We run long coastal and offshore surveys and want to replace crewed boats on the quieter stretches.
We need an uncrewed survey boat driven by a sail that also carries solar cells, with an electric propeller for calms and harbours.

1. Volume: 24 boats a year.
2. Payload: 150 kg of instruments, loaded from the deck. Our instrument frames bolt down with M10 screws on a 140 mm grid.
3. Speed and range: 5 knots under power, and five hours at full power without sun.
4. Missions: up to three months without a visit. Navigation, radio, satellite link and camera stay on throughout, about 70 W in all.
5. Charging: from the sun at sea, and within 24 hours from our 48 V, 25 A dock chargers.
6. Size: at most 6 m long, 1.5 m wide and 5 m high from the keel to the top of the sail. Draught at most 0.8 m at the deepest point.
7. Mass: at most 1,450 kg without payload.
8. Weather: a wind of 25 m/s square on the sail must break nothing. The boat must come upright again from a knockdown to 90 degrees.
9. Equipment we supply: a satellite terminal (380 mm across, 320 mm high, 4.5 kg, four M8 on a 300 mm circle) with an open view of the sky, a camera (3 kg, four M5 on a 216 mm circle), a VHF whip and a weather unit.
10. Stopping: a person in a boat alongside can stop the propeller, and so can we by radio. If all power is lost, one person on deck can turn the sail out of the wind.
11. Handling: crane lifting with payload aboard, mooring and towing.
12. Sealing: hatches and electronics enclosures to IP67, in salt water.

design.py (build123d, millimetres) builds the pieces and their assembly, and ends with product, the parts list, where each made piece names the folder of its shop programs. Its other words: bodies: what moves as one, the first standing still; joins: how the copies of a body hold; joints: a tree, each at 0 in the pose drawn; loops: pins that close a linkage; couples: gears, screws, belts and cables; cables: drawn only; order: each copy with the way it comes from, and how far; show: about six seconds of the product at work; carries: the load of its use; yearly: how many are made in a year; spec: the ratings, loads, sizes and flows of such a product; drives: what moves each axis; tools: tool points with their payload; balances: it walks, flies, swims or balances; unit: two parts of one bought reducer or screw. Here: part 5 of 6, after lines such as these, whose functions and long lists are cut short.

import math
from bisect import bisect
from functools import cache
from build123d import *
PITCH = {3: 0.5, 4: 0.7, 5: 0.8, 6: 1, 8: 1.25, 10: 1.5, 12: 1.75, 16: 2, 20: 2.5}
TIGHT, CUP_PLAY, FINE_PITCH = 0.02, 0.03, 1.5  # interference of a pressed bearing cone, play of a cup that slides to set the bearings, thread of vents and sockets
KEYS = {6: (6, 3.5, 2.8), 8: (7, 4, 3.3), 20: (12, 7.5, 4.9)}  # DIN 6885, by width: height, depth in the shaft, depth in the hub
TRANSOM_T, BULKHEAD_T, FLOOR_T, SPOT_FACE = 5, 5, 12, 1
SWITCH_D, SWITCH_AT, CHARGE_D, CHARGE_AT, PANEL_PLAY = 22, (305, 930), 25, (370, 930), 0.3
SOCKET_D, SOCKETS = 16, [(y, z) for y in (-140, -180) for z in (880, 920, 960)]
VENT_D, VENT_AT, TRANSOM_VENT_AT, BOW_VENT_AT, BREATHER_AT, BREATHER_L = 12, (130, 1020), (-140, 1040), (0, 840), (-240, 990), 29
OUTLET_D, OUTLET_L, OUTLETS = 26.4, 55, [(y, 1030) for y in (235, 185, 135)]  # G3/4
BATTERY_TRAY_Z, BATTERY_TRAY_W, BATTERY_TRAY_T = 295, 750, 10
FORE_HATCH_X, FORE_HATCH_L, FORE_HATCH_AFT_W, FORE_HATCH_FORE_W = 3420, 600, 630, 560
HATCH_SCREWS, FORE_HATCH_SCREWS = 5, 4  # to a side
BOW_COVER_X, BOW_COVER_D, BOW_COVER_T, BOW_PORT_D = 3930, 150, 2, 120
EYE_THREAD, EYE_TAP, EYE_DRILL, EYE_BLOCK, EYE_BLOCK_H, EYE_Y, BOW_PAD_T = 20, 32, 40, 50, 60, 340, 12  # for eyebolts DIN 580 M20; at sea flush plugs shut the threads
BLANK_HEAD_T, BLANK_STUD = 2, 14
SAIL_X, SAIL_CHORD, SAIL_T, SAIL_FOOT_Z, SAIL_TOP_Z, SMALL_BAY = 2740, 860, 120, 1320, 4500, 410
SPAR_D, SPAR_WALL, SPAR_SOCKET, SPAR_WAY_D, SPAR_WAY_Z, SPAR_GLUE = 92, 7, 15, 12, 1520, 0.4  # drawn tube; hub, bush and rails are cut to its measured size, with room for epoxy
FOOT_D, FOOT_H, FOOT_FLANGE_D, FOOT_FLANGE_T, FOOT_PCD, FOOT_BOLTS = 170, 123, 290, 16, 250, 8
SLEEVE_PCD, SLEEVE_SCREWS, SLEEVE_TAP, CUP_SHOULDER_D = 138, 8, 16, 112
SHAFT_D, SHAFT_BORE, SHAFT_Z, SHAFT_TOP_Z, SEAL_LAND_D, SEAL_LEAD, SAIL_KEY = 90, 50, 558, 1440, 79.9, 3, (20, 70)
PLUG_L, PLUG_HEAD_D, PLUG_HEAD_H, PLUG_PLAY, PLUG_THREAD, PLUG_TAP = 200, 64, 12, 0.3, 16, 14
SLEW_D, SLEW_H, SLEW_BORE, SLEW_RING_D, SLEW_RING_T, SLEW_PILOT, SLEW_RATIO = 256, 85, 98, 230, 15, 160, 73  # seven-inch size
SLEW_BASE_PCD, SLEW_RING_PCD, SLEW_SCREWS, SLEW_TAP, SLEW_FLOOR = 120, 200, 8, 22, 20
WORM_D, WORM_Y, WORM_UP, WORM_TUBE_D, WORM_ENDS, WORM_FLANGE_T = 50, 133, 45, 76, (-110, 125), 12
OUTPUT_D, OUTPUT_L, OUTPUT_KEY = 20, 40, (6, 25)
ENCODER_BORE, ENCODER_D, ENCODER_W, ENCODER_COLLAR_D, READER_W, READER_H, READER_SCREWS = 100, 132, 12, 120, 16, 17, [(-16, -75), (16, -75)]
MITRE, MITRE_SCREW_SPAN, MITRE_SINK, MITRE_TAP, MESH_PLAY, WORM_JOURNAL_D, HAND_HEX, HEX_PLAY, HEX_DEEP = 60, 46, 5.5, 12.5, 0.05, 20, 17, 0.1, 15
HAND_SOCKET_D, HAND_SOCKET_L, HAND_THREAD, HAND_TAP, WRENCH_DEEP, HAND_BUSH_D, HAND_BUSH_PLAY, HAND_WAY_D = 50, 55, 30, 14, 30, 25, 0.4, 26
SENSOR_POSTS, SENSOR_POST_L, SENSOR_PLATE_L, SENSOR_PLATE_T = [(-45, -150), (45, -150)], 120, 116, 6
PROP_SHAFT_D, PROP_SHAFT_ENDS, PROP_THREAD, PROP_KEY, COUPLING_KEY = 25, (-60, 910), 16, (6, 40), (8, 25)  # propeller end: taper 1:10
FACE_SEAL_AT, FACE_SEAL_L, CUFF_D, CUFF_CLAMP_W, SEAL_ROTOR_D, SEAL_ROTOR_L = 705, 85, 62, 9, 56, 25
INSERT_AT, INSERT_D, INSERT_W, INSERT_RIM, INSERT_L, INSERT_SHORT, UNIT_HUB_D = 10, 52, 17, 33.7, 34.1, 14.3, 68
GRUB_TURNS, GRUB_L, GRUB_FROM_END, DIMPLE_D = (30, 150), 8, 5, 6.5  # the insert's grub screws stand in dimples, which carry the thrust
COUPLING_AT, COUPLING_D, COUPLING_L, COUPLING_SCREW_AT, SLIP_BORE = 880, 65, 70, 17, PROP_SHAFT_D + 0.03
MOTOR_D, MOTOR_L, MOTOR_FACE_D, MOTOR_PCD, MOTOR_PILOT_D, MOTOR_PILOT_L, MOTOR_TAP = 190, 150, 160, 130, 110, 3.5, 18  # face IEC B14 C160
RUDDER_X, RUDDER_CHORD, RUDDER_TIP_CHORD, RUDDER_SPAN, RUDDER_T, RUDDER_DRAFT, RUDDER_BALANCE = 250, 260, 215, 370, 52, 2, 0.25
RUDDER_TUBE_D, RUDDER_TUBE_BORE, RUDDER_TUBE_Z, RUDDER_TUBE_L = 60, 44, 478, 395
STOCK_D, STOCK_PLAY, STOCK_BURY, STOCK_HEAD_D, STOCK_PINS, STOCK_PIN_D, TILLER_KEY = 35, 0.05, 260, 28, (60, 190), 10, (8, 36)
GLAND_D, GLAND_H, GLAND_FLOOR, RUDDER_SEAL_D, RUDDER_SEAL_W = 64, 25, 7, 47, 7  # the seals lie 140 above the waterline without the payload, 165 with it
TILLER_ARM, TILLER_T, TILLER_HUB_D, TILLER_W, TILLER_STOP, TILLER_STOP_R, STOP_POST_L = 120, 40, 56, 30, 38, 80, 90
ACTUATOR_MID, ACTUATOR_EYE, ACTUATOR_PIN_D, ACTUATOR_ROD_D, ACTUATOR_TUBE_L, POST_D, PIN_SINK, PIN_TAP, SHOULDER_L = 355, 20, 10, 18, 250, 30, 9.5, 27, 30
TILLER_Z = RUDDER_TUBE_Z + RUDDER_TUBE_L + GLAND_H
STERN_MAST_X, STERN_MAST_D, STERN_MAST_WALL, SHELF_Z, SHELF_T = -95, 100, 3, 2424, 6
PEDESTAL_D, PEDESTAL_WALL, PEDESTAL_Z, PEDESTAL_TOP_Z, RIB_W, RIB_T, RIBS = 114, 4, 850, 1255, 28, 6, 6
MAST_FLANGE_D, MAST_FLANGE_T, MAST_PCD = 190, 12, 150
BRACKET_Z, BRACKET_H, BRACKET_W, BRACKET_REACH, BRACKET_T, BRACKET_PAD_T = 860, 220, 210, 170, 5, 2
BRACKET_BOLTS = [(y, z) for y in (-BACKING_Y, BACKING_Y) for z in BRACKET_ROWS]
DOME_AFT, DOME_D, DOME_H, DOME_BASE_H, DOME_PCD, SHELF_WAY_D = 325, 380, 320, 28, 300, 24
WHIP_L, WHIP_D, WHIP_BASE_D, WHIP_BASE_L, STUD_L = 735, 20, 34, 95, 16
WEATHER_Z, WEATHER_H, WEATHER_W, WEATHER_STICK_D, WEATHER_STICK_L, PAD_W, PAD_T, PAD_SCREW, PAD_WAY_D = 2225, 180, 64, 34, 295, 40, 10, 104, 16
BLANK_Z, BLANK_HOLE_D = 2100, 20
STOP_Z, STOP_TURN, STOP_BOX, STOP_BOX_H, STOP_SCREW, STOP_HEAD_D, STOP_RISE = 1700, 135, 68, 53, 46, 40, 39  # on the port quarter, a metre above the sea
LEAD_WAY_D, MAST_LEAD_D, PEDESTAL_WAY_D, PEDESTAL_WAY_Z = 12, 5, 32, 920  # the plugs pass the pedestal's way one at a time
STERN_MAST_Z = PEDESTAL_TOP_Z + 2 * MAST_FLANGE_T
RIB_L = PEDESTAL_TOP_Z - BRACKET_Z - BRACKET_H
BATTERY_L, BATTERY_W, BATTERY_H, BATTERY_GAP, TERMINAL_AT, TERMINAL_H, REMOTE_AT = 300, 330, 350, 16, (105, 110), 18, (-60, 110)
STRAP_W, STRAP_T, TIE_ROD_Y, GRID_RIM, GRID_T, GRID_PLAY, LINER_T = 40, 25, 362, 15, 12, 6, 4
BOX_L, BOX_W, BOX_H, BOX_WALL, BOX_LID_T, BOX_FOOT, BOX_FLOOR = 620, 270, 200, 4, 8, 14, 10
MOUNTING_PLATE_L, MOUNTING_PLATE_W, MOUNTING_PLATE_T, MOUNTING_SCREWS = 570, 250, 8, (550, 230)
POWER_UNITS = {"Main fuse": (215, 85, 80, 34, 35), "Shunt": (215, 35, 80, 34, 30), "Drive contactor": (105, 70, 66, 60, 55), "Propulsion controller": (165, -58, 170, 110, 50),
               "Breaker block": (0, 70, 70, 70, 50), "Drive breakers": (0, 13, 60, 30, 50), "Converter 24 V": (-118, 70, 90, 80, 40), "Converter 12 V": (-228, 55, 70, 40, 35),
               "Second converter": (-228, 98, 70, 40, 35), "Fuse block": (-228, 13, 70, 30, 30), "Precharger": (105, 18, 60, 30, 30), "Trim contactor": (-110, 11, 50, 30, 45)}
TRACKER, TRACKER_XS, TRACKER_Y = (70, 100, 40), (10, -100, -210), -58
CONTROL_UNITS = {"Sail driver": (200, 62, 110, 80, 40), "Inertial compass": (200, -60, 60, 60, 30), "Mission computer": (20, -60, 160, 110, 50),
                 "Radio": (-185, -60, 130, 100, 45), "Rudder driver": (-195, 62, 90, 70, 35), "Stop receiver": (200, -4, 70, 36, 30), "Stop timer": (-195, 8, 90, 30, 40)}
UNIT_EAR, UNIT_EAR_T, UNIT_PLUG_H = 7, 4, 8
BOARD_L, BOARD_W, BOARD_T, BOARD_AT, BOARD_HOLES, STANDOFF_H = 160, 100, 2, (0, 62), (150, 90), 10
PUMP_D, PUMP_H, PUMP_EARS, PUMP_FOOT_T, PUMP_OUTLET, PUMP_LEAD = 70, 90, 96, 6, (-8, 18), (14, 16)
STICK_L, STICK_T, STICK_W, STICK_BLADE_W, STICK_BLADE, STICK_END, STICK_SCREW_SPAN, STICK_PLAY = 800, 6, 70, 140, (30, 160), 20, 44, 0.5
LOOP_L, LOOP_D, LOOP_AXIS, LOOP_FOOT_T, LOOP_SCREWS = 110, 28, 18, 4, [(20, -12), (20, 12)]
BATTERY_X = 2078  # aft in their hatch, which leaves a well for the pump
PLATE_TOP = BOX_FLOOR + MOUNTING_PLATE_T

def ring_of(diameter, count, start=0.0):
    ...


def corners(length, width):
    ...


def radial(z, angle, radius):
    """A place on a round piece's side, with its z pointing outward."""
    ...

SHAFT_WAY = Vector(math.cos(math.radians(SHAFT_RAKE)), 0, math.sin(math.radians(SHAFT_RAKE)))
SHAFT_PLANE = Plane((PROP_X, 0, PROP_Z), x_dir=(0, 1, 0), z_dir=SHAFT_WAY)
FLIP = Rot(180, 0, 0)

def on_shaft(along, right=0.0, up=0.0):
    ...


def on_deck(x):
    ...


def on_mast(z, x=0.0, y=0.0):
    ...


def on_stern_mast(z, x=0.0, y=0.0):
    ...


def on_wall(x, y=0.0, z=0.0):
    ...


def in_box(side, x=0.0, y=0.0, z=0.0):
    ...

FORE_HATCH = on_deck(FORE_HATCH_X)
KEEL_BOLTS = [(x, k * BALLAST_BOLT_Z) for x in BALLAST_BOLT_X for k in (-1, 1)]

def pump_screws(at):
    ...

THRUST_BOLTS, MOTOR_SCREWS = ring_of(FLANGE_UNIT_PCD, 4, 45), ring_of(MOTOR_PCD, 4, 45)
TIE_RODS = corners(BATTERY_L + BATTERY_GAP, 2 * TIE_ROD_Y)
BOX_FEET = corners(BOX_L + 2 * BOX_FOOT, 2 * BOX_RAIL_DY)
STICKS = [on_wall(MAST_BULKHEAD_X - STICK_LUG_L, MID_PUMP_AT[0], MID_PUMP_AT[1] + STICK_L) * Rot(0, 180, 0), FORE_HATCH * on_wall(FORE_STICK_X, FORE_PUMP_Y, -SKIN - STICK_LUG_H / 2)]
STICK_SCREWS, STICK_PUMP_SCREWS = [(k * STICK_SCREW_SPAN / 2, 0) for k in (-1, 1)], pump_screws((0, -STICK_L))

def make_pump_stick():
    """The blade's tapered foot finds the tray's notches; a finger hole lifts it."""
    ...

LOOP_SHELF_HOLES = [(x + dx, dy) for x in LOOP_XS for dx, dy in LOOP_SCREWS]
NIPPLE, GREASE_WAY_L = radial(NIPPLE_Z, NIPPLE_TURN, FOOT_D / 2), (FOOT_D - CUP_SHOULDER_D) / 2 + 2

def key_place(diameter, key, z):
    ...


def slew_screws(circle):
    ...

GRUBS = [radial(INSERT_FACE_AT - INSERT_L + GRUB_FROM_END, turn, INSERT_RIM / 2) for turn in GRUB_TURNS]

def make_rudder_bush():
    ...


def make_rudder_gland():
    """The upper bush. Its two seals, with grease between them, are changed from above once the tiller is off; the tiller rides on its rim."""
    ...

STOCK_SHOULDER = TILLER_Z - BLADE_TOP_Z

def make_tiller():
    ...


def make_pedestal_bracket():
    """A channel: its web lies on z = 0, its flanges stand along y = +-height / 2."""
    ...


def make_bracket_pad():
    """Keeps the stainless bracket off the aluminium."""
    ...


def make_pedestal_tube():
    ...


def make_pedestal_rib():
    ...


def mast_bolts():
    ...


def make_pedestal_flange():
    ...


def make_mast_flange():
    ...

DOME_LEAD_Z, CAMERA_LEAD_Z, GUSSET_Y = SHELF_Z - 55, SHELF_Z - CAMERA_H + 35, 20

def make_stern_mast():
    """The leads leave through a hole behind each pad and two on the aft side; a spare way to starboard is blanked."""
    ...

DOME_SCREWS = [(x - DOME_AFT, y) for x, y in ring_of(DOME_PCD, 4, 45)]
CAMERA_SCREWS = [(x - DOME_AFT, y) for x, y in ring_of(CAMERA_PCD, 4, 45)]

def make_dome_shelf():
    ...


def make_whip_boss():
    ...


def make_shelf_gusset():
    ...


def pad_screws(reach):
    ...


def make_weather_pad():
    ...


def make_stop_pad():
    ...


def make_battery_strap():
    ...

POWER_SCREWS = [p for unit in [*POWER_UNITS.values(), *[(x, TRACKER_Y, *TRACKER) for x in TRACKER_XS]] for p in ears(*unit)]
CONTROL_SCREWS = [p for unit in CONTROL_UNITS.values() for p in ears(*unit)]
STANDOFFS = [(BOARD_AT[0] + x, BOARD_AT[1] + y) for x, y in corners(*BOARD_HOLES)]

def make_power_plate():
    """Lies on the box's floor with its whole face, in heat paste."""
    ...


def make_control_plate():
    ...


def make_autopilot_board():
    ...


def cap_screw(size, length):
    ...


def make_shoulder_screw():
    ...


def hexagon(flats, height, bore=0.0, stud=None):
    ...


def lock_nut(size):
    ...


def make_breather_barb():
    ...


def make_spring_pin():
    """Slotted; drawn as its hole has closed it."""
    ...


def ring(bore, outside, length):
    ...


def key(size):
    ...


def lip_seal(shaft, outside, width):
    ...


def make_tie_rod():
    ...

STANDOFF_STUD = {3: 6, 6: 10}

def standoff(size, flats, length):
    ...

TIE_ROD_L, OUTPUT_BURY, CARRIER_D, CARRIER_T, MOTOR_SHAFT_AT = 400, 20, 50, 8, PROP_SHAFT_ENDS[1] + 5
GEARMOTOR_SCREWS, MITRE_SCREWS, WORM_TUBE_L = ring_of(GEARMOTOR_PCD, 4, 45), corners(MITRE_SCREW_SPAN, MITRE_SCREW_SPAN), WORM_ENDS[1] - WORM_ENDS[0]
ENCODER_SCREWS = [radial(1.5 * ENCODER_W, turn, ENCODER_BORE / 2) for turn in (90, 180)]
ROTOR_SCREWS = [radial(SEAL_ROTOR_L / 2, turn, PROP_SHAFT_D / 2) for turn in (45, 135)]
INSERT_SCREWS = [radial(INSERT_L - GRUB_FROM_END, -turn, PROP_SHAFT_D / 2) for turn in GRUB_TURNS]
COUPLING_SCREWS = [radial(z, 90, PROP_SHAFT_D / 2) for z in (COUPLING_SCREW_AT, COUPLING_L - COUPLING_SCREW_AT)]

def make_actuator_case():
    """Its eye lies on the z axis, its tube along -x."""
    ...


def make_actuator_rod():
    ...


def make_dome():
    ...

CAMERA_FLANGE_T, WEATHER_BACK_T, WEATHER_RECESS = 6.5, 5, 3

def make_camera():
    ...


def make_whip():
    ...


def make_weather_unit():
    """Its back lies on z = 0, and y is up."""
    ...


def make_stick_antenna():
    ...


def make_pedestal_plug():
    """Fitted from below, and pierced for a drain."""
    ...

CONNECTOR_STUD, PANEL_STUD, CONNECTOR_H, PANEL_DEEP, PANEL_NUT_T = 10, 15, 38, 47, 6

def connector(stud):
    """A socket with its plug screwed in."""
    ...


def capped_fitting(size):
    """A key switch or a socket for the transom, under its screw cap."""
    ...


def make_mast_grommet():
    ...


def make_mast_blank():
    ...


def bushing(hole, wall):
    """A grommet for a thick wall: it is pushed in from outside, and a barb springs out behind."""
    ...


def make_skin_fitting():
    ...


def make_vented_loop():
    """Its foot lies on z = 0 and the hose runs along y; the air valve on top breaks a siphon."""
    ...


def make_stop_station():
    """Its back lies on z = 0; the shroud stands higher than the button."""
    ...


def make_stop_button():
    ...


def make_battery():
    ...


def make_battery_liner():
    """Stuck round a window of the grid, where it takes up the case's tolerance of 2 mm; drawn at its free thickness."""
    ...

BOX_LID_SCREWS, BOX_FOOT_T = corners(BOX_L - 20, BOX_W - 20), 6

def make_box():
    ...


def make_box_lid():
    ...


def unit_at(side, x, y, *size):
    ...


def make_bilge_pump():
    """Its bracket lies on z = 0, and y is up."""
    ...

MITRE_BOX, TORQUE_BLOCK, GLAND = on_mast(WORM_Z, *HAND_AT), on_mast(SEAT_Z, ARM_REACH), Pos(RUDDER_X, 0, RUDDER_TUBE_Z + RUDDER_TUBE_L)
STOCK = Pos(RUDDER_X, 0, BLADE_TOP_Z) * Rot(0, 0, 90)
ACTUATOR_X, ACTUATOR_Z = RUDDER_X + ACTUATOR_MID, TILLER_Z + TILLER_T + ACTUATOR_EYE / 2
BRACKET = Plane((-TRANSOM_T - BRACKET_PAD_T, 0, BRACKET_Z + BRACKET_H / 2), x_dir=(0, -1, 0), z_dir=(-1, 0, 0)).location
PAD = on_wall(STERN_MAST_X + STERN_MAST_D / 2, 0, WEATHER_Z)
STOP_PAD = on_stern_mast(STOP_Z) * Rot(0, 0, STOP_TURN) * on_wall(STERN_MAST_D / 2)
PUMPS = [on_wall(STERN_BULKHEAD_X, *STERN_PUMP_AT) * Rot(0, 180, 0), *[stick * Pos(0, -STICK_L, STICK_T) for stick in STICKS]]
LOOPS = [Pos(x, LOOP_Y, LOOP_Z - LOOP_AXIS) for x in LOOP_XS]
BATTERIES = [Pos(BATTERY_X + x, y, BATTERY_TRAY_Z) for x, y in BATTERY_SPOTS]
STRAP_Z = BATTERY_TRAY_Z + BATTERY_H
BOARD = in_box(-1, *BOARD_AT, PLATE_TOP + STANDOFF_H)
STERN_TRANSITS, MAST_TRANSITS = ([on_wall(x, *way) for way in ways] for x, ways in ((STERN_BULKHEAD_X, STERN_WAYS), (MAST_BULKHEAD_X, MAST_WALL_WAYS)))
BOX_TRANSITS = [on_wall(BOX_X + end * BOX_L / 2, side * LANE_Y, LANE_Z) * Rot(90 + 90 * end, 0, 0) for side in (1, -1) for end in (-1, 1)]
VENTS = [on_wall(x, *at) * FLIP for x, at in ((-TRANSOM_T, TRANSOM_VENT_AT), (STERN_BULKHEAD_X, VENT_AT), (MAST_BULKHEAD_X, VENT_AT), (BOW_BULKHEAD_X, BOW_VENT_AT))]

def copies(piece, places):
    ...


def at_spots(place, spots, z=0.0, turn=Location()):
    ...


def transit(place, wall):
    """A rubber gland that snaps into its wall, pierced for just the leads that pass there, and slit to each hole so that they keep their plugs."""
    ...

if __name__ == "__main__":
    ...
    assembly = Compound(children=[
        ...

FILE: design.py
        *copies(make_spring_pin(), [STOCK * Pos(-25, 0, -z) * Rot(0, 90, 0) for z in STOCK_PINS]),  # Blade pin
        Pos(RUDDER_X, 0, RUDDER_TUBE_Z) * FLIP * make_rudder_bush(),  # Rudder bush-1
        GLAND * make_rudder_gland(),  # Rudder gland-1
        *copies(lip_seal(STOCK_D - STOCK_PLAY, RUDDER_SEAL_D, RUDDER_SEAL_W), [GLAND * Pos(0, 0, GLAND_FLOOR + k * RUDDER_SEAL_W) * FLIP for k in (1, 2)]),  # Rudder seal
        STOCK * Pos(0, 0, STOCK_SHOULDER) * make_tiller(),  # Tiller-1
        STOCK * key_place(STOCK_HEAD_D, TILLER_KEY, STOCK_SHOULDER + TILLER_T / 2) * key(TILLER_KEY),  # Tiller key-1
        Pos(RUDDER_X, 0, TILLER_Z + TILLER_T) * ring(10.5, 40, 3),  # Tiller washer-1
        Pos(RUDDER_X, 0, TILLER_Z + TILLER_T + 3) * cap_screw(10, 20),  # Tiller screw-1
        Pos(ACTUATOR_X, TILLER_ARM, ACTUATOR_Z) * make_actuator_case(),  # Actuator case-1
        Pos(RUDDER_X, TILLER_ARM, ACTUATOR_Z) * make_actuator_rod(),  # Actuator rod-1
        *copies(make_shoulder_screw(), [Pos(x, TILLER_ARM, TILLER_Z + TILLER_T - PIN_SINK + SHOULDER_L) for x in (RUDDER_X, ACTUATOR_X)]),  # Actuator pin

        BRACKET * Pos(0, 0, -BRACKET_PAD_T) * make_bracket_pad(),  # Bracket pad-1
        BRACKET * make_pedestal_bracket(),  # Pedestal bracket-1
        *copies(cap_screw(10, 25), at_spots(BRACKET, BRACKET_BOLTS, BRACKET_T)),  # Bracket bolt
        on_stern_mast(PEDESTAL_Z) * Rot(0, 0, -90) * make_pedestal_tube(),  # Pedestal tube-1
        on_stern_mast(PEDESTAL_Z) * FLIP * make_pedestal_plug(),  # Pedestal plug-1
        *copies(make_pedestal_rib(), [on_stern_mast(PEDESTAL_TOP_Z - RIB_L / 2) * Rot(0, 0, (k + 0.5) * 360 / RIBS) * Pos((PEDESTAL_D + RIB_W) / 2, RIB_T / 2) * Rot(90, 0, 0) for k in range(RIBS)]),  # Pedestal rib
        on_stern_mast(PEDESTAL_TOP_Z) * make_pedestal_flange(),  # Pedestal flange-1
        on_stern_mast(PEDESTAL_TOP_Z + MAST_FLANGE_T) * make_mast_flange(),  # Mast flange-1
        *copies(cap_screw(10, 25), at_spots(on_stern_mast(STERN_MAST_Z), mast_bolts())),  # Mast bolt
        on_stern_mast(STERN_MAST_Z) * make_stern_mast(),  # Stern mast-1
        on_stern_mast(SHELF_Z) * make_dome_shelf(),  # Dome shelf-1
        *copies(make_shelf_gusset(), [on_stern_mast(SHELF_Z, -math.sqrt((STERN_MAST_D / 2) ** 2 - GUSSET_Y ** 2), y) * Rot(0, 0, 180) * Rot(-90, 0, 0) for y in (-GUSSET_Y, GUSSET_Y + SHELF_T)]),  # Shelf gusset
        on_stern_mast(SHELF_Z + SHELF_T, -DOME_AFT) * make_dome(),  # Dome-1
        *copies(cap_screw(8, 16), at_spots(on_stern_mast(SHELF_Z), DOME_SCREWS, 0, FLIP)),  # Dome screw
        on_stern_mast(SHELF_Z, -DOME_AFT) * make_camera(),  # Camera-1
        *copies(cap_screw(5, 12), at_spots(on_stern_mast(SHELF_Z - CAMERA_FLANGE_T), CAMERA_SCREWS, 0, FLIP)),  # Camera screw
        on_stern_mast(SHELF_Z + SHELF_T) * make_whip_boss(),  # Whip boss-1
        on_stern_mast(SHELF_Z + SHELF_T + STUD_L) * make_whip(),  # Whip-1
        PAD * make_weather_pad(),  # Weather pad-1
        PAD * Pos(0, 0, PAD_T) * make_weather_unit(),  # Weather unit-1
        *copies(cap_screw(6, 12), at_spots(PAD, pad_screws(PAD_SCREW), PAD_T + WEATHER_BACK_T)),  # Weather screw
        PAD * Pos(0, WEATHER_H / 2, PAD_T + WEATHER_W / 2) * Rot(-90, 0, 0) * make_stick_antenna(),  # Stick antenna-1
        on_stern_mast(0) * radial(BLANK_Z, -90, STERN_MAST_D / 2) * make_mast_blank(),  # Mast blank-1
        STOP_PAD * make_stop_pad(),  # Stop pad-1
        STOP_PAD * Pos(0, 0, PAD_T) * make_stop_station(),  # Stop station-1
        STOP_PAD * Pos(0, 0, PAD_T + STOP_BOX_H) * make_stop_button(),  # Stop button-1
        *copies(cap_screw(6, 12), at_spots(STOP_PAD, pad_screws(STOP_SCREW), PAD_T + WEATHER_BACK_T)),  # Stop screw

        *copies(make_battery_liner(), BATTERIES),  # Battery liner
        *copies(make_battery(), BATTERIES),  # Battery
        *copies(make_battery_strap(), [Pos(BATTERY_X + k * (BATTERY_L + BATTERY_GAP) / 2, 0, STRAP_Z + STRAP_T / 2) for k in (-1, 1)]),  # Battery strap
        *copies(make_tie_rod(), at_spots(Pos(BATTERY_X, 0, BATTERY_TRAY_Z - BATTERY_TRAY_T + TIE_ROD_L), TIE_RODS)),  # Tie rod
        *copies(lock_nut(8), at_spots(Pos(BATTERY_X, 0, STRAP_Z + STRAP_T), TIE_RODS)),  # Strap nut
        *copies(make_box(), [in_box(1), in_box(-1)]),  # Box
        *copies(make_box_lid(), [in_box(side, z=BOX_H) for side in (1, -1)]),  # Box lid
        *copies(cap_screw(5, 20), [p for side in (1, -1) for p in at_spots(in_box(side), BOX_LID_SCREWS, BOX_H + BOX_LID_T)]),  # Box lid screw
        *copies(cap_screw(6, 20), [p for side in (1, -1) for p in at_spots(in_box(side), BOX_FEET, BOX_FOOT_T)]),  # Box screw
        in_box(1, z=BOX_FLOOR) * make_power_plate(),  # Power plate-1
        in_box(-1, z=BOX_FLOOR) * make_control_plate(),  # Control plate-1
        *copies(cap_screw(5, 14), [p for side in (1, -1) for p in at_spots(in_box(side), corners(*MOUNTING_SCREWS), PLATE_TOP)]),  # Plate screw
        unit_at(1, *POWER_UNITS["Main fuse"]),  # Main fuse-1
        unit_at(1, *POWER_UNITS["Shunt"]),  # Shunt-1
        unit_at(1, *POWER_UNITS["Drive contactor"]),  # Drive contactor-1
        unit_at(1, *POWER_UNITS["Precharger"]),  # Precharger-1
        unit_at(1, *POWER_UNITS["Trim contactor"]),  # Trim contactor-1
        unit_at(1, *POWER_UNITS["Propulsion controller"]),  # Propulsion controller-1
        unit_at(1, *POWER_UNITS["Breaker block"]),  # Breaker block-1
        unit_at(1, *POWER_UNITS["Drive breakers"]),  # Drive breakers-1
        unit_at(1, *POWER_UNITS["Converter 24 V"]),  # Converter 24 V-1
        unit_at(1, *POWER_UNITS["Converter 12 V"]),  # Converter 12 V-1
        unit_at(1, *POWER_UNITS["Second converter"]),  # Second converter-1
        unit_at(1, *POWER_UNITS["Fuse block"]),  # Fuse block-1
        *[unit_at(1, x, TRACKER_Y, *TRACKER) for x in TRACKER_XS],  # Solar tracker
        unit_at(-1, *CONTROL_UNITS["Sail driver"]),  # Sail driver-1
        unit_at(-1, *CONTROL_UNITS["Inertial compass"]),  # Inertial compass-1
        unit_at(-1, *CONTROL_UNITS["Mission computer"]),  # Mission computer-1
        unit_at(-1, *CONTROL_UNITS["Radio"]),  # Radio-1
        unit_at(-1, *CONTROL_UNITS["Rudder driver"]),  # Rudder driver-1
        unit_at(-1, *CONTROL_UNITS["Stop receiver"]),  # Stop receiver-1
        unit_at(-1, *CONTROL_UNITS["Stop timer"]),  # Stop timer-1
        *copies(cap_screw(4, 10), at_spots(in_box(1), POWER_SCREWS, PLATE_TOP + UNIT_EAR_T)),  # Power unit screw
        *copies(cap_screw(4, 10), at_spots(in_box(-1), CONTROL_SCREWS, PLATE_TOP + UNIT_EAR_T)),  # Control unit screw
        *copies(standoff(3, 5.5, STANDOFF_H), at_spots(in_box(-1), STANDOFFS, PLATE_TOP)),  # Standoff
        BOARD * make_autopilot_board(),  # Autopilot board-1
        *copies(cap_screw(3, 6), at_spots(BOARD, corners(*BOARD_HOLES), BOARD_T)),  # Board screw
        STERN_TRANSITS[0] * transit(STERN_TRANSITS[0], BULKHEAD_T),  # Stern power transit-1
        STERN_TRANSITS[1] * transit(STERN_TRANSITS[1], BULKHEAD_T),  # Stern hose transit-1
        STERN_TRANSITS[2] * transit(STERN_TRANSITS[2], BULKHEAD_T),  # Stern signal transit-1
        STERN_TRANSITS[3] * transit(STERN_TRANSITS[3], BULKHEAD_T),  # Stern breather transit-1
        MAST_TRANSITS[0] * transit(MAST_TRANSITS[0], BULKHEAD_T),  # Mast power transit-1
        MAST_TRANSITS[1] * transit(MAST_TRANSITS[1], BULKHEAD_T),  # Mast hose transit-1
        MAST_TRANSITS[2] * transit(MAST_TRANSITS[2], BULKHEAD_T),  # Mast signal transit-1
        BOX_TRANSITS[0] * transit(BOX_TRANSITS[0], BOX_WALL),  # Aft power transit-1
        BOX_TRANSITS[1] * transit(BOX_TRANSITS[1], BOX_WALL),  # Fore power transit-1
        BOX_TRANSITS[2] * transit(BOX_TRANSITS[2], BOX_WALL),  # Aft control transit-1
        BOX_TRANSITS[3] * transit(BOX_TRANSITS[3], BOX_WALL),  # Fore control transit-1
        on_mast(SPAR_WAY_Z, SPAR_D / 2) * Rot(0, 90, 0) * bushing(SPAR_WAY_D, SPAR_WALL),  # Spar grommet-1
        *copies(make_mast_grommet(), [on_stern_mast(z, -STERN_MAST_D / 2) * Rot(0, -90, 0) for z in (DOME_LEAD_Z, CAMERA_LEAD_Z)]),  # Mast grommet
        *copies(bushing(PAD_WAY_D, PAD_T + STERN_MAST_WALL), [pad * Pos(0, 0, PAD_T) for pad in (PAD, STOP_PAD)]),  # Pad grommet
        on_stern_mast(0) * radial(PEDESTAL_WAY_Z, -90, PEDESTAL_D / 2) * bushing(PEDESTAL_WAY_D, PEDESTAL_WALL),  # Pedestal grommet-1
        *copies(connector(PANEL_STUD), [on_wall(-TRANSOM_T, y, z) * FLIP for y, z in SOCKETS]),  # Lead socket
        *copies(hexagon(20, PANEL_NUT_T, SOCKET_D), [on_wall(0, y, z) for y, z in SOCKETS]),  # Lead socket nut

        on_wall(-TRANSOM_T, *SWITCH_AT) * FLIP * capped_fitting(SWITCH_D),  # Key switch-1
        on_wall(0, *SWITCH_AT) * hexagon(27, PANEL_NUT_T, SWITCH_D),  # Key switch nut-1
        on_wall(-TRANSOM_T, *CHARGE_AT) * FLIP * capped_fitting(CHARGE_D),  # Charge socket-1
        on_wall(0, *CHARGE_AT) * hexagon(30, PANEL_NUT_T, CHARGE_D),  # Charge socket nut-1
        on_wall(0, *BREATHER_AT) * make_breather_barb(),  # Breather barb-1
        *copies(hexagon(17, 6, stud=(VENT_D, 7)), VENTS),  # Vent
        *copies(make_skin_fitting(), [on_wall(-TRANSOM_T, y, z) * FLIP for y, z in OUTLETS]),  # Skin fitting
        *copies(hexagon(36, 8, OUTLET_D), [on_wall(0, y, z) for y, z in OUTLETS]),  # Skin fitting nut
        *copies(make_vented_loop(), LOOPS),  # Vented loop
        *copies(cap_screw(4, 10), [p for loop in LOOPS for p in at_spots(loop, LOOP_SCREWS, LOOP_FOOT_T)]),  # Loop screw
        *copies(make_pump_stick(), STICKS),  # Pump stick
        *copies(cap_screw(6, 16), [p for stick in STICKS for p in at_spots(stick, STICK_SCREWS, STICK_T)]),  # Stick screw
        *copies(make_bilge_pump(), PUMPS),  # Bilge pump
        *copies(cap_screw(4, 12), [p for pump in PUMPS for p in at_spots(pump, pump_screws((0, 0)), PUMP_FOOT_T)]),  # Pump screw
    ])


# ================================================================ The product
MARINE, MACHINING, EXTRUDED, STAINLESS = "aluminium 5052-H32", "aluminium 6061-T6", "aluminium 6063-T6", "stainless steel 316"
BLUE, SILVER, CELLS = "#9fd0ee paint", "aluminium", "#1a2450 plastic"


def made(material, finish, *names):
    return {name: {"folder": name.lower().replace(" ", "_"), "material": material, "finish": finish} for name in names}


def standard(designation, *names):
    return {name: {"bought": designation, "material": STAINLESS, "finish": "stainless steel"} for name in names}


def bought(designation, material, finish, grams, threads=()):
    return {"bought": designation, "material": material, "finish": finish, "grams": grams, **({"threads": list(threads)} if threads else {})}


def thread(size, start, end, male=False, pitch=None):
    return {"male": male, "d": size, "pitch": pitch or PITCH[size], "from": list(start), "to": list(end)}


def tapped(size, spots, start, end):
    return [thread(size, (x, y, start), (x, y, end)) for x, y in spots]


def tapped_across(size, places, wall, pitch=None):
    """Threads for set screws, from a hub's bore out through its wall."""
    return [thread(size, place.position, (place * Pos(0, 0, wall)).position, pitch=pitch) for place in places]


def panel_fitting(designation, size, grams):
    return bought(designation, "PA6", "black plastic", grams, [thread(size, (0, 0, 0), (0, 0, -PANEL_STUD), True, FINE_PITCH)])


def panel_nut(size):
    return bought(f"panel nut M{size} x 1.5", "PA6", "black plastic", 4, [thread(size, (0, 0, 0), (0, 0, PANEL_NUT_T), False, FINE_PITCH)])


def unit(designation, colour, grams):
    return bought(designation, MACHINING, colour + " paint", grams)


def bearing(designation, grams):
    return bought(designation, "bearing steel 100Cr6", "ground steel", grams)


def each(name, last, first=1):
    return [f"{name}-{k}" for k in range(first, last + 1)]


def one(*names):
    return [f"{name}-1" for name in names]


def joined(how, copy, *others):
    return [[copy, other, how] for other in others]


def put(names, *moves):
    """These copies come in along the moves, which are listed from their place outward."""
    return {"put": [names] if isinstance(names, str) else names, "path": [[round(v, 2) for v in Vector(move)] for move in moves]}


def group(name, steps, *moves):
    return [{"group": name, "steps": steps}, put("@" + name, *moves)]


def first(name):
    return {"put": [name] if isinstance(name, str) else name}


def up(by):
    return 0, 0, by


def fore(by):
    return by, 0, 0


def port(by):
    return 0, by, 0


def shaftwise(by):
    return SHAFT_WAY * by


def outward(place, by):
    return (place * Pos(0, 0, by)).position - place.position


SLOPE_UP = outward(FORE_HATCH, 1)
OUT, OFF_SHAFT, TO_FORE_HATCH = up(1000), SHAFT_PLANE.y_dir * 1000, FORE_HATCH_X - SAIL_X
GEARMOTOR_NAME, MOTOR_NAME = "geared brushless motor 48 V 250 W, 30:1, 100 rpm, 20 N m, 40 at peak", "brushless motor 48 V 3 kW 1200 rpm 24 N m with fan and Hall sensors, face B14 C160, IP66"
ACTUATOR_NAME, ENCODER_NAME = "electric linear actuator 24 V, 1000 N, 25 mm/s, stroke 150, self-locking, with feedback", "magnetic encoder ring and reader 132, bore 100, absolute 18 bit, SSI, IP67"
SEAL_NAME, BOX_NAME, STOP_NAME = "carbon face seal with bellows and vent barb, O-rings in its rotor, shaft 25, tube 50", "cast aluminium enclosure 620 x 270 x 208, IP67", "emergency stop station with shroud, 40 mm head, 2 NC, IP67"
UNIT_NAME, BONDED_NAME = "piloted flange bearing unit UCFC205, stainless, sealed, shaft 25", "bonded seal M12, 12.7 x 18 x 1.5, stainless, nitrile"
SLEW_NAME, BEARING_NAME = "sealed slewing gearbox 7 inch, hourglass worm 73:1 with a hexagon end, self-locking, 1500 N m driving, 10 kN m holding, IP65", "taper roller bearing 32016, 80 x 125 x 29"
MITRE_NAME, SLIP_NAME = "sealed bevel gearbox 1:1, 60 cube, hexagon bores 17, 40 N m", "slip ring 45 x 88 with flanged rotor, 2 x 15 A 250 V, IP65, with keyed plugs on its leads"
SCREW_SEAL_NAME, CONVERTER_NAME = "bonded seal M6, 6.7 x 10 x 1, stainless, nitrile", "DC converter 48 V to 12 V 20 A with remote on input"
STERN_GLANDS, MAST_GLANDS = [f"Stern {leads} transit" for leads in ("power", "hose", "signal", "breather")], [f"Mast {leads} transit" for leads in ("power", "hose", "signal")]
POWER_GLANDS, CONTROL_GLANDS = ([f"{end} {box} transit" for end in ("Aft", "Fore")] for box in ("power", "control"))
WALLS = one("Stern bulkhead", "Engine frame", "Mast bulkhead", "Mast frame", "Bow bulkhead")
BOTTOMS, BILGES, SHELLS, SHOULDERS = (one(f"Port {name}", f"Starboard {name}") for name in ("bottom", "bilge", "shell", "shoulder"))
LID_SCREWS = 4 * HATCH_SCREWS

pieces = {
    **made(MARINE, BLUE, "Port bottom", "Starboard bottom", "Port bilge", "Starboard bilge", "Port shell", "Starboard shell", "Port shoulder", "Starboard shoulder",
           "Deck", "Transom", "Keel bar", "Skeg plate", "Horn plate", "Stern lug"),
    **made(MARINE, "aluminium", "Stern bulkhead", "Engine frame", "Mast bulkhead", "Mast frame", "Bow bulkhead", "Stringer", "Thrust floor", "Motor floor", "Battery tray", "Battery grid", "Payload tray", "Drive seat",
           "Steering shelf", "Hatch coaming", "Fore coaming", "Power plate", "Control plate", "Mast step", "Deck doubler", "Sensor plate", "Loop shelf"),
    **made(MARINE, "anodised aluminium", "Hatch lid", "Fore lid", "Torque arm", "Pump stick"),
    **made(MACHINING, BLUE, "Stern tube", "Rudder tube"),
    **made(MACHINING, "#86bde8 paint", "Bow cover"),
    **made(MACHINING, "aluminium", "Box rail", "Actuator post", "Stop post", "Backing bar", "Tiller", "Battery strap", "Eye block", "Stick lug", "Hand socket"),
    **made(MACHINING, "anodised aluminium", "Shaft sleeve", "Bearing cap", "Drive hub", "Mast hub"),
    **made(MACHINING, SILVER, "Spar"),
    **made(EXTRUDED, SILVER, "Sail rail", "Sail upright"),
    **made(STAINLESS, "stainless steel", "Sail shaft", "Deck foot", "Foot flange", "Foot gusset", "Propeller shaft", "Rudder stock", "Pedestal bracket", "Cap shim", "Pedestal tube",
           "Pedestal rib", "Pedestal flange", "Mast flange", "Stern mast", "Dome shelf", "Shelf gusset", "Whip boss", "Weather pad", "Stop pad", "Torque block", "Hand shaft"),
    **made("cast steel", "#24506e paint", "Ballast half"),
    **made("foam", "black rubber", "Hatch gasket", "Fore gasket", "Foot gasket"),  # closed-cell EPDM
    **made("acetal (POM)", "black plastic", "Bracket pad", "Shaft plug"),
    **made("phenolic laminate", "brown plastic", "Rudder bush", "Rudder gland", "Step bush", "Spar bush", "Ballast sheet"),
    **made("PA12", "grey plastic", "Hand bush"),
    **made("aluminium A356", "#24506e paint", "Rudder blade"),
    **made("ASA", "#a9cfe4 plastic", "Infill board"),
    **made("FR4", "green plastic", "Autopilot board"),
    # Screws without a lock nut are set in thread locker, which also keeps stainless steel off aluminium
    **standard("ISO7380 M6x12", "Hatch screw", "Fore hatch screw"), **standard("ISO7380 M6x45", "Corner screw"), **standard("ISO4017 M12x45", "Foot bolt"),
    **standard("ISO10642 M12x55", "Hub screw"), **standard("ISO10642 M10x35", "Ring screw"), **standard("ISO10642 M10x30", "Arm screw"), **standard("ISO4762 M6x35", "Foot screw"), **standard("ISO4762 M5x65", "Mitre screw"),
    **standard("ISO4762 M16x80", "Anode bolt"), **standard("ISO4762 M12x55", "Arm bolt"), **standard("ISO4762 M10x35", "Rail screw"), **standard("ISO4762 M10x25", "Bracket bolt", "Mast bolt"),
    **standard("ISO4762 M10x20", "Tiller screw", "Thrust bolt"), **standard("ISO4762 M8x25", "Motor screw"), **standard("ISO4762 M8x20", "Gearmotor screw"), **standard("ISO4762 M8x16", "Dome screw"),
    **standard("ISO4762 M6x30", "Cap screw"), **standard("ISO4762 M6x20", "Box screw"), **standard("ISO4762 M6x16", "Sensor plate screw", "Stick screw"), **standard("ISO4762 M6x12", "Weather screw", "Stop screw"),
    **standard("ISO4762 M5x20", "Box lid screw"), **standard("ISO4762 M5x14", "Plate screw"), **standard("ISO4762 M5x12", "Camera screw"), **standard("ISO4762 M4x25", "Reader screw"), **standard("ISO4762 M4x12", "Pump screw"),
    **standard("ISO4762 M4x10", "Power unit screw", "Control unit screw", "Slip ring screw", "Loop screw"), **standard("ISO4762 M3x6", "Board screw"), **standard(f"ROD M8x{TIE_ROD_L}", "Tie rod"),
    **standard("ISO7040 M16", "Propeller nut", "Anode nut"), **standard("ISO7040 M8", "Strap nut"), **standard("ISO7040 M12", "Arm nut"),
    **standard("ISO7089 M16", "Propeller washer"), **standard("ISO7089 M12", "Foot washer", "Arm washer"), **standard("ISO7089 M10", "Rail washer"),
    **standard("ISO4026 M5x10", "Encoder screw"), **standard("ISO4026 M6x12", "Rotor screw"), **standard("ISO4026 M8x16", "Coupling screw"),
    "Insert screw": bought("cone point set screw M6 x 0.75 x 8", STAINLESS, "stainless steel", 1, [thread(6, (0, 0, 0), (0, 0, 2 - GRUB_L), True, 0.75)]),
    "Blade pin": bought("slotted spring pin ISO 8752 10 x 50, stainless", STAINLESS, "stainless steel", 19),
    "Bonded ring": bought(BONDED_NAME, STAINLESS, "stainless steel", 1), "Bonded lip": bought(BONDED_NAME, "rubber NBR", "black rubber", 0.1),
    "Screw seal ring": bought(SCREW_SEAL_NAME, STAINLESS, "stainless steel", 0.2), "Screw seal lip": bought(SCREW_SEAL_NAME, "rubber NBR", "black rubber", 0.1),
    "Plug ring": {"bought": "ORING 47x3", "material": "rubber NBR", "finish": "black rubber"},
    "Lead socket": panel_fitting("panel socket M16 x 1.5 with its gasket and its keyed plug, IP68", SOCKET_D, 25), "Lead socket nut": panel_nut(SOCKET_D),
    "Key switch": panel_fitting("three-pole key switch 22 mm, 60 V 1 A, with gasket and screw cap, IP68", SWITCH_D, 60), "Key switch nut": panel_nut(SWITCH_D),
    "Charge socket": panel_fitting("two-pole panel socket 60 V 32 A, touch-proof, with gasket and screw cap, IP68", CHARGE_D, 80), "Charge socket nut": panel_nut(CHARGE_D),
    "Breather barb": bought("hose barb M12 x 1.5 for a hose of 8, with its O-ring and hose clamp", "PA6-GF30", "white plastic", 5, [thread(VENT_D, (0, 0, 0), (0, 0, -9), True, FINE_PITCH)]),
    "Vent": bought("membrane vent M12 x 1.5 with its O-ring, IP68", "PA6", "black plastic", 3, [thread(VENT_D, (0, 0, 0), (0, 0, -7), True, FINE_PITCH)]),
    "Grease nipple": bought("grease nipple M6, DIN 71412 A, straight", STAINLESS, "stainless steel", 3, [thread(6, (0, 0, 0), (0, 0, -5.5), True)]),
    "Cuff clamp": bought("worm-drive hose clamp 50 to 70, band 9", STAINLESS, "stainless steel", 22),
    "Skin fitting": bought("skin fitting G3/4 with non-return valve, for a hose of 19, with hose clamp", "PA6-GF30", "white plastic", 25, [thread(OUTLET_D, (0, 0, 0), (0, 0, -22), True, 1.81)]),
    "Skin fitting nut": bought("back nut G3/4", "PA6-GF30", "white plastic", 6, [thread(OUTLET_D, (0, 0, 0), (0, 0, 8), False, 1.81)]),
    "Sail connector": bought("two-pole connector 250 V 16 A, IP68, socket M16 x 1.5 with its plug", "PA6", "black plastic", 25, [thread(PLUG_THREAD, (0, 0, 0), (0, 0, -CONNECTOR_STUD), True, FINE_PITCH)]),
    "Keel bolt": bought("countersunk socket screw M16 x 140, A4-80", STAINLESS, "stainless steel", 240, [thread(16, (0, 0, -96), (0, 0, -140), True)]),
    "Rail spacer": bought("spacer sleeve 10.5 x 20 x 12", MACHINING, "aluminium", 7),
    "Keel sleeve": bought("insulating bolt sleeve 16.5 x 20, cut to length", "phenolic laminate", "brown plastic", 3),
    "Eye plug": bought("blanking screw M20 with flat head and seal", "PA6", "#9fd0ee plastic", 6, [thread(EYE_THREAD, (0, 0, 0), (0, 0, -BLANK_STUD), True)]),
    "Hand plug": bought("blanking screw M30 x 1.5 with flat head and O-ring, IP68", "PA6", "#9fd0ee plastic", 13, [thread(HAND_THREAD, (0, 0, 0), (0, 0, -BLANK_STUD), True, FINE_PITCH)]),
    "Vented loop": bought("in-line anti-siphon valve for a hose of 19, with foot and hose clamps", "PA6-GF30", "white plastic", 70),
    "Tiller washer": bought("shaft end washer 10.5 x 40 x 3", STAINLESS, "stainless steel", 28),
    **{name: bought(f"parallel key DIN6885 A {w} x {KEYS[w][0]} x {length}", STAINLESS, "stainless steel", round(w * KEYS[w][0] * length * 0.0075))
       for name, (w, length) in (("Drive key", SAIL_KEY), ("Hub key", SAIL_KEY), ("Gearmotor key", OUTPUT_KEY), ("Propeller key", PROP_KEY), ("Coupling key", COUPLING_KEY), ("Tiller key", TILLER_KEY))},
    "Actuator pin": bought("shoulder screw ISO7379 10 x 30, M8", STAINLESS, "stainless steel", 34, [thread(8, (0, 0, -SHOULDER_L), (0, 0, -SHOULDER_L - 13), True)]),
    "Standoff": bought("hexagon standoff M3 x 10, male and female", "brass C360", "nickel", 2, [thread(3, (0, 0, 0), (0, 0, -6), True), thread(3, (0, 0, STANDOFF_H), (0, 0, STANDOFF_H - 7))]),
    "Sensor post": bought("hexagon standoff M6 x 120, 13 across flats, male and female", STAINLESS, "stainless steel", 135,
                          [thread(6, (0, 0, 0), (0, 0, -STANDOFF_STUD[6]), True), thread(6, (0, 0, SENSOR_POST_L), (0, 0, SENSOR_POST_L - 13))]),
    **{f"{end} {part}": bearing(BEARING_NAME, grams) for end in ("Lower", "Upper") for part, grams in (("cup", 400), ("cone", 870))},
    "Slewing housing": bought(SLEW_NAME, "ductile iron", "dark grey paint", 12000, tapped(10, slew_screws(SLEW_BASE_PCD), 0, SLEW_TAP)
                              + [thread(8, *[(WORM_ENDS[1] - deep, WORM_Y + y, WORM_UP + z) for deep in (0, WORM_FLANGE_T)]) for y, z in GEARMOTOR_SCREWS]
                              + [thread(5, *[(WORM_ENDS[0] + deep, WORM_Y + y, WORM_UP + z) for deep in (0, MITRE_TAP)]) for y, z in MITRE_SCREWS]),
    "Slewing ring": bought(SLEW_NAME, "alloy steel 42CrMo4", "dark grey paint", 9000, tapped(10, slew_screws(SLEW_RING_PCD), SLEW_H, SLEW_H - SLEW_TAP)),
    "Slewing worm": bought(SLEW_NAME, "alloy steel 42CrMo4", "ground steel", 2000),
    "Thrust unit": bought(UNIT_NAME, STAINLESS, "stainless steel", 760), "Thrust ring": bought(UNIT_NAME, "stainless steel 420", "ground steel", 105),
    "Thrust insert": bought(UNIT_NAME, "stainless steel 420", "ground steel", 86, tapped_across(6, INSERT_SCREWS, (INSERT_RIM - PROP_SHAFT_D) / 2, 0.75)),
    "Stern bearing": bought("water-lubricated shaft bearing 25 x 40 x 100, fluted, phenolic shell", "phenolic laminate", "brown plastic", 110),
    "Mast seal": bought("rotary shaft seal 80 x 100 x 10, type AS, nbr, stainless spring", "rubber NBR", "black rubber", 55),
    "Rudder seal": bought("rotary shaft seal 35 x 47 x 7, type AS, nbr, stainless spring", "rubber NBR", "black rubber", 12),
    "Face seal": bought(SEAL_NAME, "rubber NBR", "black rubber", 300), "Seal rotor": bought(SEAL_NAME, STAINLESS, "stainless steel", 390, tapped_across(6, ROTOR_SCREWS, (SEAL_ROTOR_D - PROP_SHAFT_D) / 2)),
    "Gearmotor": bought(GEARMOTOR_NAME, MACHINING, "black paint", 4600), "Gearmotor shaft": bought(GEARMOTOR_NAME, "steel C45", "steel", 250),
    "Propulsion motor": bought(MOTOR_NAME, MACHINING, "dark grey paint", 12500, tapped(8, MOTOR_SCREWS, 0, MOTOR_TAP)), "Propulsion rotor": bought(MOTOR_NAME, "steel C45", "steel", 6500),
    "Coupling": bought("jaw coupling 65 x 70, bores 25 with keyways, 95 N m", MACHINING, "aluminium", 520, tapped_across(8, COUPLING_SCREWS, (COUPLING_D - PROP_SHAFT_D) / 2)),
    "Propeller": bought("three-blade propeller 300 x 220, right hand, taper 1:10", "phosphor bronze", "bronze", 2400),
    "Actuator case": bought(ACTUATOR_NAME, MACHINING, "aluminium", 1900), "Actuator rod": bought(ACTUATOR_NAME, "hardened shaft steel", "chrome", 350),
    "Encoder ring": bought(ENCODER_NAME, "stainless steel 430", "steel", 850, tapped_across(5, ENCODER_SCREWS, (ENCODER_COLLAR_D - ENCODER_BORE) / 2)),
    "Encoder reader": bought(ENCODER_NAME, "PBT-GF30", "black plastic", 50),
    "Slip ring rotor": bought(SLIP_NAME, "PBT-GF30", "black plastic", 130), "Slip ring stator": bought(SLIP_NAME, MACHINING, "anodised aluminium", 210),
    "Mitre case": bought(MITRE_NAME, MACHINING, "anodised aluminium", 480), **{f"Mitre {side}": bought(MITRE_NAME, "case-hardening steel 16MnCr5", "ground steel", 60) for side in ("input", "output")},
    "Deck module": bought("solar laminate 766 x 806, 15 V 115 W, with two sockets", "PET", "#2c3870 plastic", 2000), "Fore module": bought("solar laminate 556 x 580, 10 V 58 W, with two sockets", "PET", CELLS, 1000),
    "Sail module": bought("solar module 820 x 1285 x 8, honeycomb back, 27 V 195 W", "PET", CELLS, 4200), "Small module": bought("solar laminate 630 x 408, 7 V 48 W", "PET", CELLS, 850),
    "Sail combiner": bought("junction box for two strings, with blocking diodes 200 V 15 A, potted", "PC", "black plastic", 110),
    "Mast blank": bought("blanking plug for a 20 mm hole", "rubber EPDM", "black rubber", 2),
    "Spar plug": bought("ribbed tube plug 92, for a bore of 78", "TPE", "grey plastic", 45), "Pedestal plug": bought("ribbed tube plug 114, for a bore of 106", "TPE", "grey plastic", 65),
    "Anode": bought("disc anode 100 x 20", "zinc", "zinc", 800),  # on bare metal
    "Dome": bought("satellite terminal in a radome 380, 12 V 30 W", "ASA", "white plastic", 4500, tapped(8, ring_of(DOME_PCD, 4, 45), 0, 16)),
    "Camera": bought("pan and tilt camera in a marine housing, 12 V 12 W", "ASA", "white plastic", 3000),
    "Whip": bought("VHF whip antenna 735, stud M16 x 1.5", "ASA", "light grey plastic", 300, [thread(16, (0, 0, 0), (0, 0, -STUD_L), True, 1.5)]),
    "Weather unit": bought("weather and positioning unit, 12 V 2 W", "ASA", "black plastic", 500, [thread(16, (0, WEATHER_H / 2, WEATHER_W / 2), (0, WEATHER_H / 2 - STUD_L - 2, WEATHER_W / 2), False, 1.5)]),
    "Stick antenna": bought("stick antenna 295, stud M16 x 1.5", "ASA", "white plastic", 150, [thread(16, (0, 0, 0), (0, 0, -STUD_L), True, 1.5)]),
    "Battery": bought("LiFePO4 battery 48 V 120 Ah, 300 x 330 x 350, with breaker, protection board, thermistors, remote switch port and terminal covers", "ABS V0", "dark grey plastic", 58000),
    "Battery liner": bought("self-adhesive EPDM foam strip 12 x 4, cut to length", "foam", "black rubber", 10),
    "Box": bought(BOX_NAME, "aluminium A380", "light grey paint", 8600, tapped(5, corners(*MOUNTING_SCREWS), BOX_FLOOR, 2) + tapped(5, BOX_LID_SCREWS, BOX_H, BOX_H - 15)),
    "Box lid": bought(BOX_NAME + ", lid with its seal", "aluminium A380", "light grey paint", 2000),
    **{name: bought("split multi-cable gland 80, pierced to suit, IP67", "rubber EPDM", "black rubber", 120) for name in STERN_GLANDS + MAST_GLANDS + POWER_GLANDS + CONTROL_GLANDS},
    "Mast grommet": bought("rubber grommet for a 12 mm hole, 12 x 8, 3 mm panel", "rubber EPDM", "black rubber", 1),
    "Spar grommet": bought("push-in cable bushing 12 x 8, for a wall of 7", "rubber EPDM", "black rubber", 1), "Pad grommet": bought("push-in cable bushing 16 x 12, for a wall of 13", "rubber EPDM", "black rubber", 2),
    "Pedestal grommet": bought("push-in cable bushing 32 x 28, for a wall of 4", "rubber EPDM", "black rubber", 3),
    "Main fuse": unit("fuse 125 A 58 V in its holder", "red", 150), "Shunt": unit("shunt 200 A 50 mV with monitor", "black", 200), "Drive contactor": unit("contactor 48 V 150 A with auxiliary contact, coil 12 V 0.5 A", "black", 450),
    "Precharger": unit("precharge relay 48 V with a 33 ohm resistor and its fuse, coil 12 V 0.1 A", "black", 120), "Trim contactor": unit("contactor 48 V 30 A, coil 12 V 0.2 A", "black", 150),
    "Stop receiver": unit("remote stop receiver 12 V 1 W, with a safety relay", "yellow", 120), "Stop timer": unit("safety relay 12 V 1 W, one contact at once and one delayed 15 s", "yellow", 180),
    "Propulsion controller": unit("brushless controller 48 V 100 A, CAN", "dark grey", 1700), "Breaker block": unit("breaker block 60 V, 1 x 32 A, 3 x 25 A and 2 x 10 A", "white", 400),
    "Drive breakers": unit("breaker block 60 V, 2 x 16 A", "white", 200),
    "Converter 24 V": unit("DC converter 48 V to 24 V 10 A with inrush limiter", "grey", 500), "Converter 12 V": unit(CONVERTER_NAME, "grey", 300), "Second converter": unit(CONVERTER_NAME, "grey", 300),
    "Fuse block": unit("fuse block 12 V with two ideal diodes 30 A in, fuses 15 A and 10 A out", "black", 110), "Solar tracker": unit("buck-boost MPPT charger 48 V 20 A with input breaker and remote on input", "blue", 550),
    "Sail driver": unit("brushless driver 48 V 15 A with inrush limiter, SSI encoder input, CAN", "dark grey", 400), "Rudder driver": unit("DC motor driver 24 V 10 A, CAN", "dark grey", 250), "Inertial compass": unit("inertial compass 12 V 1 W", "orange", 120),
    "Mission computer": unit("fanless computer 12 V 15 W with fused ports", "black", 1100), "Radio": unit("data radio with AIS transponder, 12 V 10 W", "grey", 600),
    "Stop station": bought(STOP_NAME, "PC", "yellow plastic", 160), "Stop button": bought(STOP_NAME, "PA6", "red plastic", 30),
    "Bilge pump": bought("automatic bilge pump 12 V 2.5 A with its own level switch, running line and non-return valve", "ABS", "red plastic", 400),
}
pieces["Battery tray"]["threads"] = tapped(8, TIE_RODS, BATTERY_TRAY_T, 0)

hull_order = [
    first("Keel bar-1"), put("Stern tube-1", up(150)), put("Skeg plate-1", up(300)), put("Rudder tube-1", fore(-100)), put("Horn plate-1", fore(-100)),
    put(one("Thrust floor", "Motor floor"), OFF_SHAFT), put(WALLS, OUT), put("Transom-1", fore(-100)),
    put(one("Battery tray", "Payload tray", "Steering shelf"), OUT), put("Drive seat-1", fore(480), OUT), put("Battery grid-1", OUT), put(each("Box rail", 4), OUT),
    put(["Actuator post-1", *each("Stop post", 2), *each("Backing bar", 2)], up(400)), put(each("Stern lug", 2), fore(100), up(400)), put("Loop shelf-1", up(400)),
    put("Stick lug-1", up(400)), put("Stringer-1", port(500)), put("Stringer-2", port(-500)), put("Mast step-1", OUT),
    *[put(name, (0, side * 800, rise)) for pair, rise in ((BOTTOMS, 0), (BILGES, 0), (SHELLS, 0), (SHOULDERS, 800)) for name, side in zip(pair, (1, -1))],
    *group("deck", [first("Deck-1"), put([*one("Deck doubler", "Hand socket"), "Stick lug-2", *each("Eye block", 2)], up(-500))], up(500)),
    put(each("Hatch coaming", 3), up(50)), put("Fore coaming-1", SLOPE_UP * 200), put("Bow cover-1", outward(on_deck(BOW_COVER_X), 200)),
    put(each("Eye plug", 2), up(200)), put("Eye plug-3", outward(on_deck(BOW_COVER_X), 200)),
    put("Ballast sheet-1", port(700)), put("Ballast sheet-2", port(-700)), put(each("Keel sleeve", len(KEEL_BOLTS)), port(700)), put("Ballast half-1", port(700)), put("Ballast half-2", port(-700)),
    put(each("Keel bolt", 4), port(700)), put(each("Keel bolt", 8, 5), port(-700)),  # their pockets are then filled fair, which isn't drawn
    put("Anode-1", port(700)), put("Anode-2", port(-700)), put("Anode bolt-1", port(700)), put("Anode nut-1", port(-700)),
]
propulsion_order = [
    put("Stern bearing-1", shaftwise(-650)), *group("shaft seal", [first(one("Face seal", "Seal rotor")), put("Cuff clamp-2", shaftwise(-40)), put("Cuff clamp-1", shaftwise(-40))], shaftwise(32), OFF_SHAFT),
    put(one("Thrust unit", "Thrust ring", "Thrust insert"), shaftwise(-7), OFF_SHAFT),
    put(["Thrust bolt-2", "Thrust bolt-3"], shaftwise(-25), port(-40), OFF_SHAFT), put(["Thrust bolt-1", "Thrust bolt-4"], shaftwise(-25), port(40), OFF_SHAFT),
    put("Propeller shaft-1", shaftwise(-1500)), put("Coupling key-1", port(30), OUT), put("Coupling-1", shaftwise(90), OUT),
    *group("motor", [first(one("Propulsion motor", "Propulsion rotor")), put("Coupling key-2", port(150))], shaftwise(47), up(220), fore(-150), OUT),
    put(["Motor screw-2", "Motor screw-3"], shaftwise(-30), port(-40), OFF_SHAFT), put(["Motor screw-1", "Motor screw-4"], shaftwise(-30), port(40), OFF_SHAFT),
    *[put(f"{name}-{k + 1}", outward(on_shaft(0) * place, 45), OFF_SHAFT) for name, places in (("Insert screw", GRUBS), ("Rotor screw", ROTOR_SCREWS), ("Coupling screw", COUPLING_SCREWS)) for k, place in enumerate(places)],
    put("Propeller key-1", port(700)), put("Propeller-1", shaftwise(-110), port(900)), put("Propeller washer-1", shaftwise(-650)), put("Propeller nut-1", shaftwise(-650)),
]
steering_order = [
    put("Rudder gland-1", up(500)), put("Rudder bush-1", up(-600)),
    *group("rudder", [first("Rudder blade-1"), put("Rudder stock-1", up(300)), put(each("Blade pin", 2), port(80))], up(-950)), put("Rudder seal-1", up(500)), put("Rudder seal-2", up(500)),
    put("Tiller key-1", port(20), up(500)), put("Tiller-1", up(500)), put("Tiller washer-1", up(500)), put("Tiller screw-1", up(500)),
    put(one("Actuator case", "Actuator rod"), up(500)), put(each("Actuator pin", 2), up(500)),
]
slewing_steps = [
    first(one("Slewing housing", "Slewing ring", "Slewing worm")), put("Torque arm-1", up(-50)), put(each("Arm screw", SLEW_SCREWS), up(-50)), put(one("Mitre case", "Mitre input", "Mitre output"), fore(-50)), put(each("Mitre screw", 4), fore(-100)),
    put("Drive hub-1", up(50)), put(each("Ring screw", SLEW_SCREWS), up(120)), put(each("Sensor post", 2), up(180)), put("Sensor plate-1", up(80)), put(each("Sensor plate screw", 2), up(80)),
    put(one("Encoder ring", "Encoder reader"), up(80)), *[put(f"Encoder screw-{k + 1}", outward(place, 100)) for k, place in enumerate(ENCODER_SCREWS)], put(each("Reader screw", 2), up(80)),
]
cartridge_steps = [
    first("Sail shaft-1"), put(one("Upper cup", "Upper cone"), up(320)), put("Shaft sleeve-1", up(-700)), put(one("Lower cup", "Lower cone"), up(-200)),
    *group("foot", [first("Deck foot-1"), put("Foot flange-1", up(150)), put(each("Foot gusset", 4), up(150)), put("Grease nipple-1", outward(NIPPLE, 80))], up(400)),
    *[put([f"Screw seal ring-{k + 1}", f"Screw seal lip-{k + 1}"], up(300)) for k in range(SLEEVE_SCREWS)],
    put(each("Foot screw", SLEEVE_SCREWS), up(300)), put("Cap shim-1", up(-200)), put("Bearing cap-1", up(-200)), put(each("Cap screw", SLEEVE_SCREWS), up(-200)),
    put("Mast seal-1", up(300)), put("Mast seal-2", up(300)), put("Mast seal-3", up(-200)), put(one("Drive key", "Hub key"), fore(150)),
    put(one("Slip ring rotor", "Slip ring stator"), up(-50)), put(each("Slip ring screw", 3), up(-120)),
    *group("shaft plug", [first("Shaft plug-1"), put("Plug ring-1", up(-30)), put("Sail connector-1", up(50))], up(300)),
]
drive_order = [
    put("Step bush-1", up(40), fore(TO_FORE_HATCH), OUT), *group("slewing drive", slewing_steps, up(5), fore(603), OUT),
    put("Foot gasket-1", up(400)), put(each("Foot washer", 8), up(400)), *group("cartridge", cartridge_steps, up(700)),
    *[put([f"Bonded ring-{k + 1}", f"Bonded lip-{k + 1}"], up(400)) for k in range(FOOT_BOLTS)], put(each("Foot bolt", 8), up(400)),
    put("Torque block-1", up(30), fore(300), OUT), put(each("Arm bolt", 2), up(70), fore(300), OUT), *[put(each(name, 2), up(-30), fore(300), OUT) for name in ("Arm washer", "Arm nut")],
    *group("hand shaft", [first("Hand shaft-1"), put("Hand bush-1", up(60))], up(600)), put("Hand plug-1", up(200)),
    *group("gearmotor", [first(one("Gearmotor", "Gearmotor shaft")), put("Gearmotor key-1", port(-100))], fore(350), OUT), put(each("Gearmotor screw", 4), fore(400), OUT),
]

electric_order = [
    put("Bilge pump-1", up(150), fore(-200), OUT), put(each("Pump screw", 2), fore(-90), up(150), (-110, -10, 0), OUT),
    *[step for k, stick in enumerate(STICKS) for step in (
        *group(f"pump {k + 2}", [first(f"Pump stick-{k + 1}"), put(f"Bilge pump-{k + 2}", outward(stick, 50)), put(each("Pump screw", 2 * k + 4, 2 * k + 3), outward(stick, 120))], Plane(stick).y_dir * 1000),
        put(each("Stick screw", 2 * k + 2, 2 * k + 1), outward(stick, 100), OUT))],
    put(each("Vented loop", 3), fore(60), OUT), put(each("Loop screw", len(LOOP_SHELF_HOLES)), OUT),
    put(one(STERN_GLANDS[0], *STERN_GLANDS[2:]), fore(-150), up(400)), put(one(MAST_GLANDS[0]), fore(-150), port(-200), up(400)), put(one(STERN_GLANDS[1], *MAST_GLANDS[1:]), fore(-150), port(200), up(400)),
    put(each("Vent", 4, 2), fore(-20), port(40), fore(-180), OUT),
    put([*each("Lead socket", len(SOCKETS)), *each("Skin fitting", len(OUTLETS)), *one("Key switch", "Charge socket", "Vent")], fore(-100)),
    put(each("Lead socket nut", len(SOCKETS)), fore(200), port(60), up(300)), put([*each("Skin fitting nut", len(OUTLETS)), *one("Key switch nut", "Charge socket nut", "Breather barb")], fore(320), port(-20), up(300)),
    put(each("Battery liner", 4), OUT), put(each("Battery", 4), OUT), put(each("Tie rod", 4), OUT), put(each("Battery strap", 2), OUT), put(each("Strap nut", 4), OUT),
    *group("power box", [first("Box-1"), put("Power plate-1", up(250)), put(each("Plate screw", 4), up(250)), put(one(*POWER_UNITS) + each("Solar tracker", 3), up(250)), put(each("Power unit screw", len(POWER_SCREWS)), up(250)),
                         put("Aft power transit-1", fore(-50)), put("Fore power transit-1", fore(50)), put("Box lid-1", up(50)), put(each("Box lid screw", 4), up(50))], up(450)),
    *group("control box", [first("Box-2"), put("Control plate-1", up(250)), put(each("Plate screw", 8, 5), up(250)), put(one(*CONTROL_UNITS), up(250)), put(each("Control unit screw", len(CONTROL_SCREWS)), up(250)),
                           put(each("Standoff", 4), up(250)), put("Autopilot board-1", up(250)), put(each("Board screw", 4), up(250)),
                           put("Aft control transit-1", fore(-50)), put("Fore control transit-1", fore(50)), put("Box lid-2", up(50)), put(each("Box lid screw", 8, 5), up(50))], up(450)),
    put(each("Box screw", 8), up(450)),
]
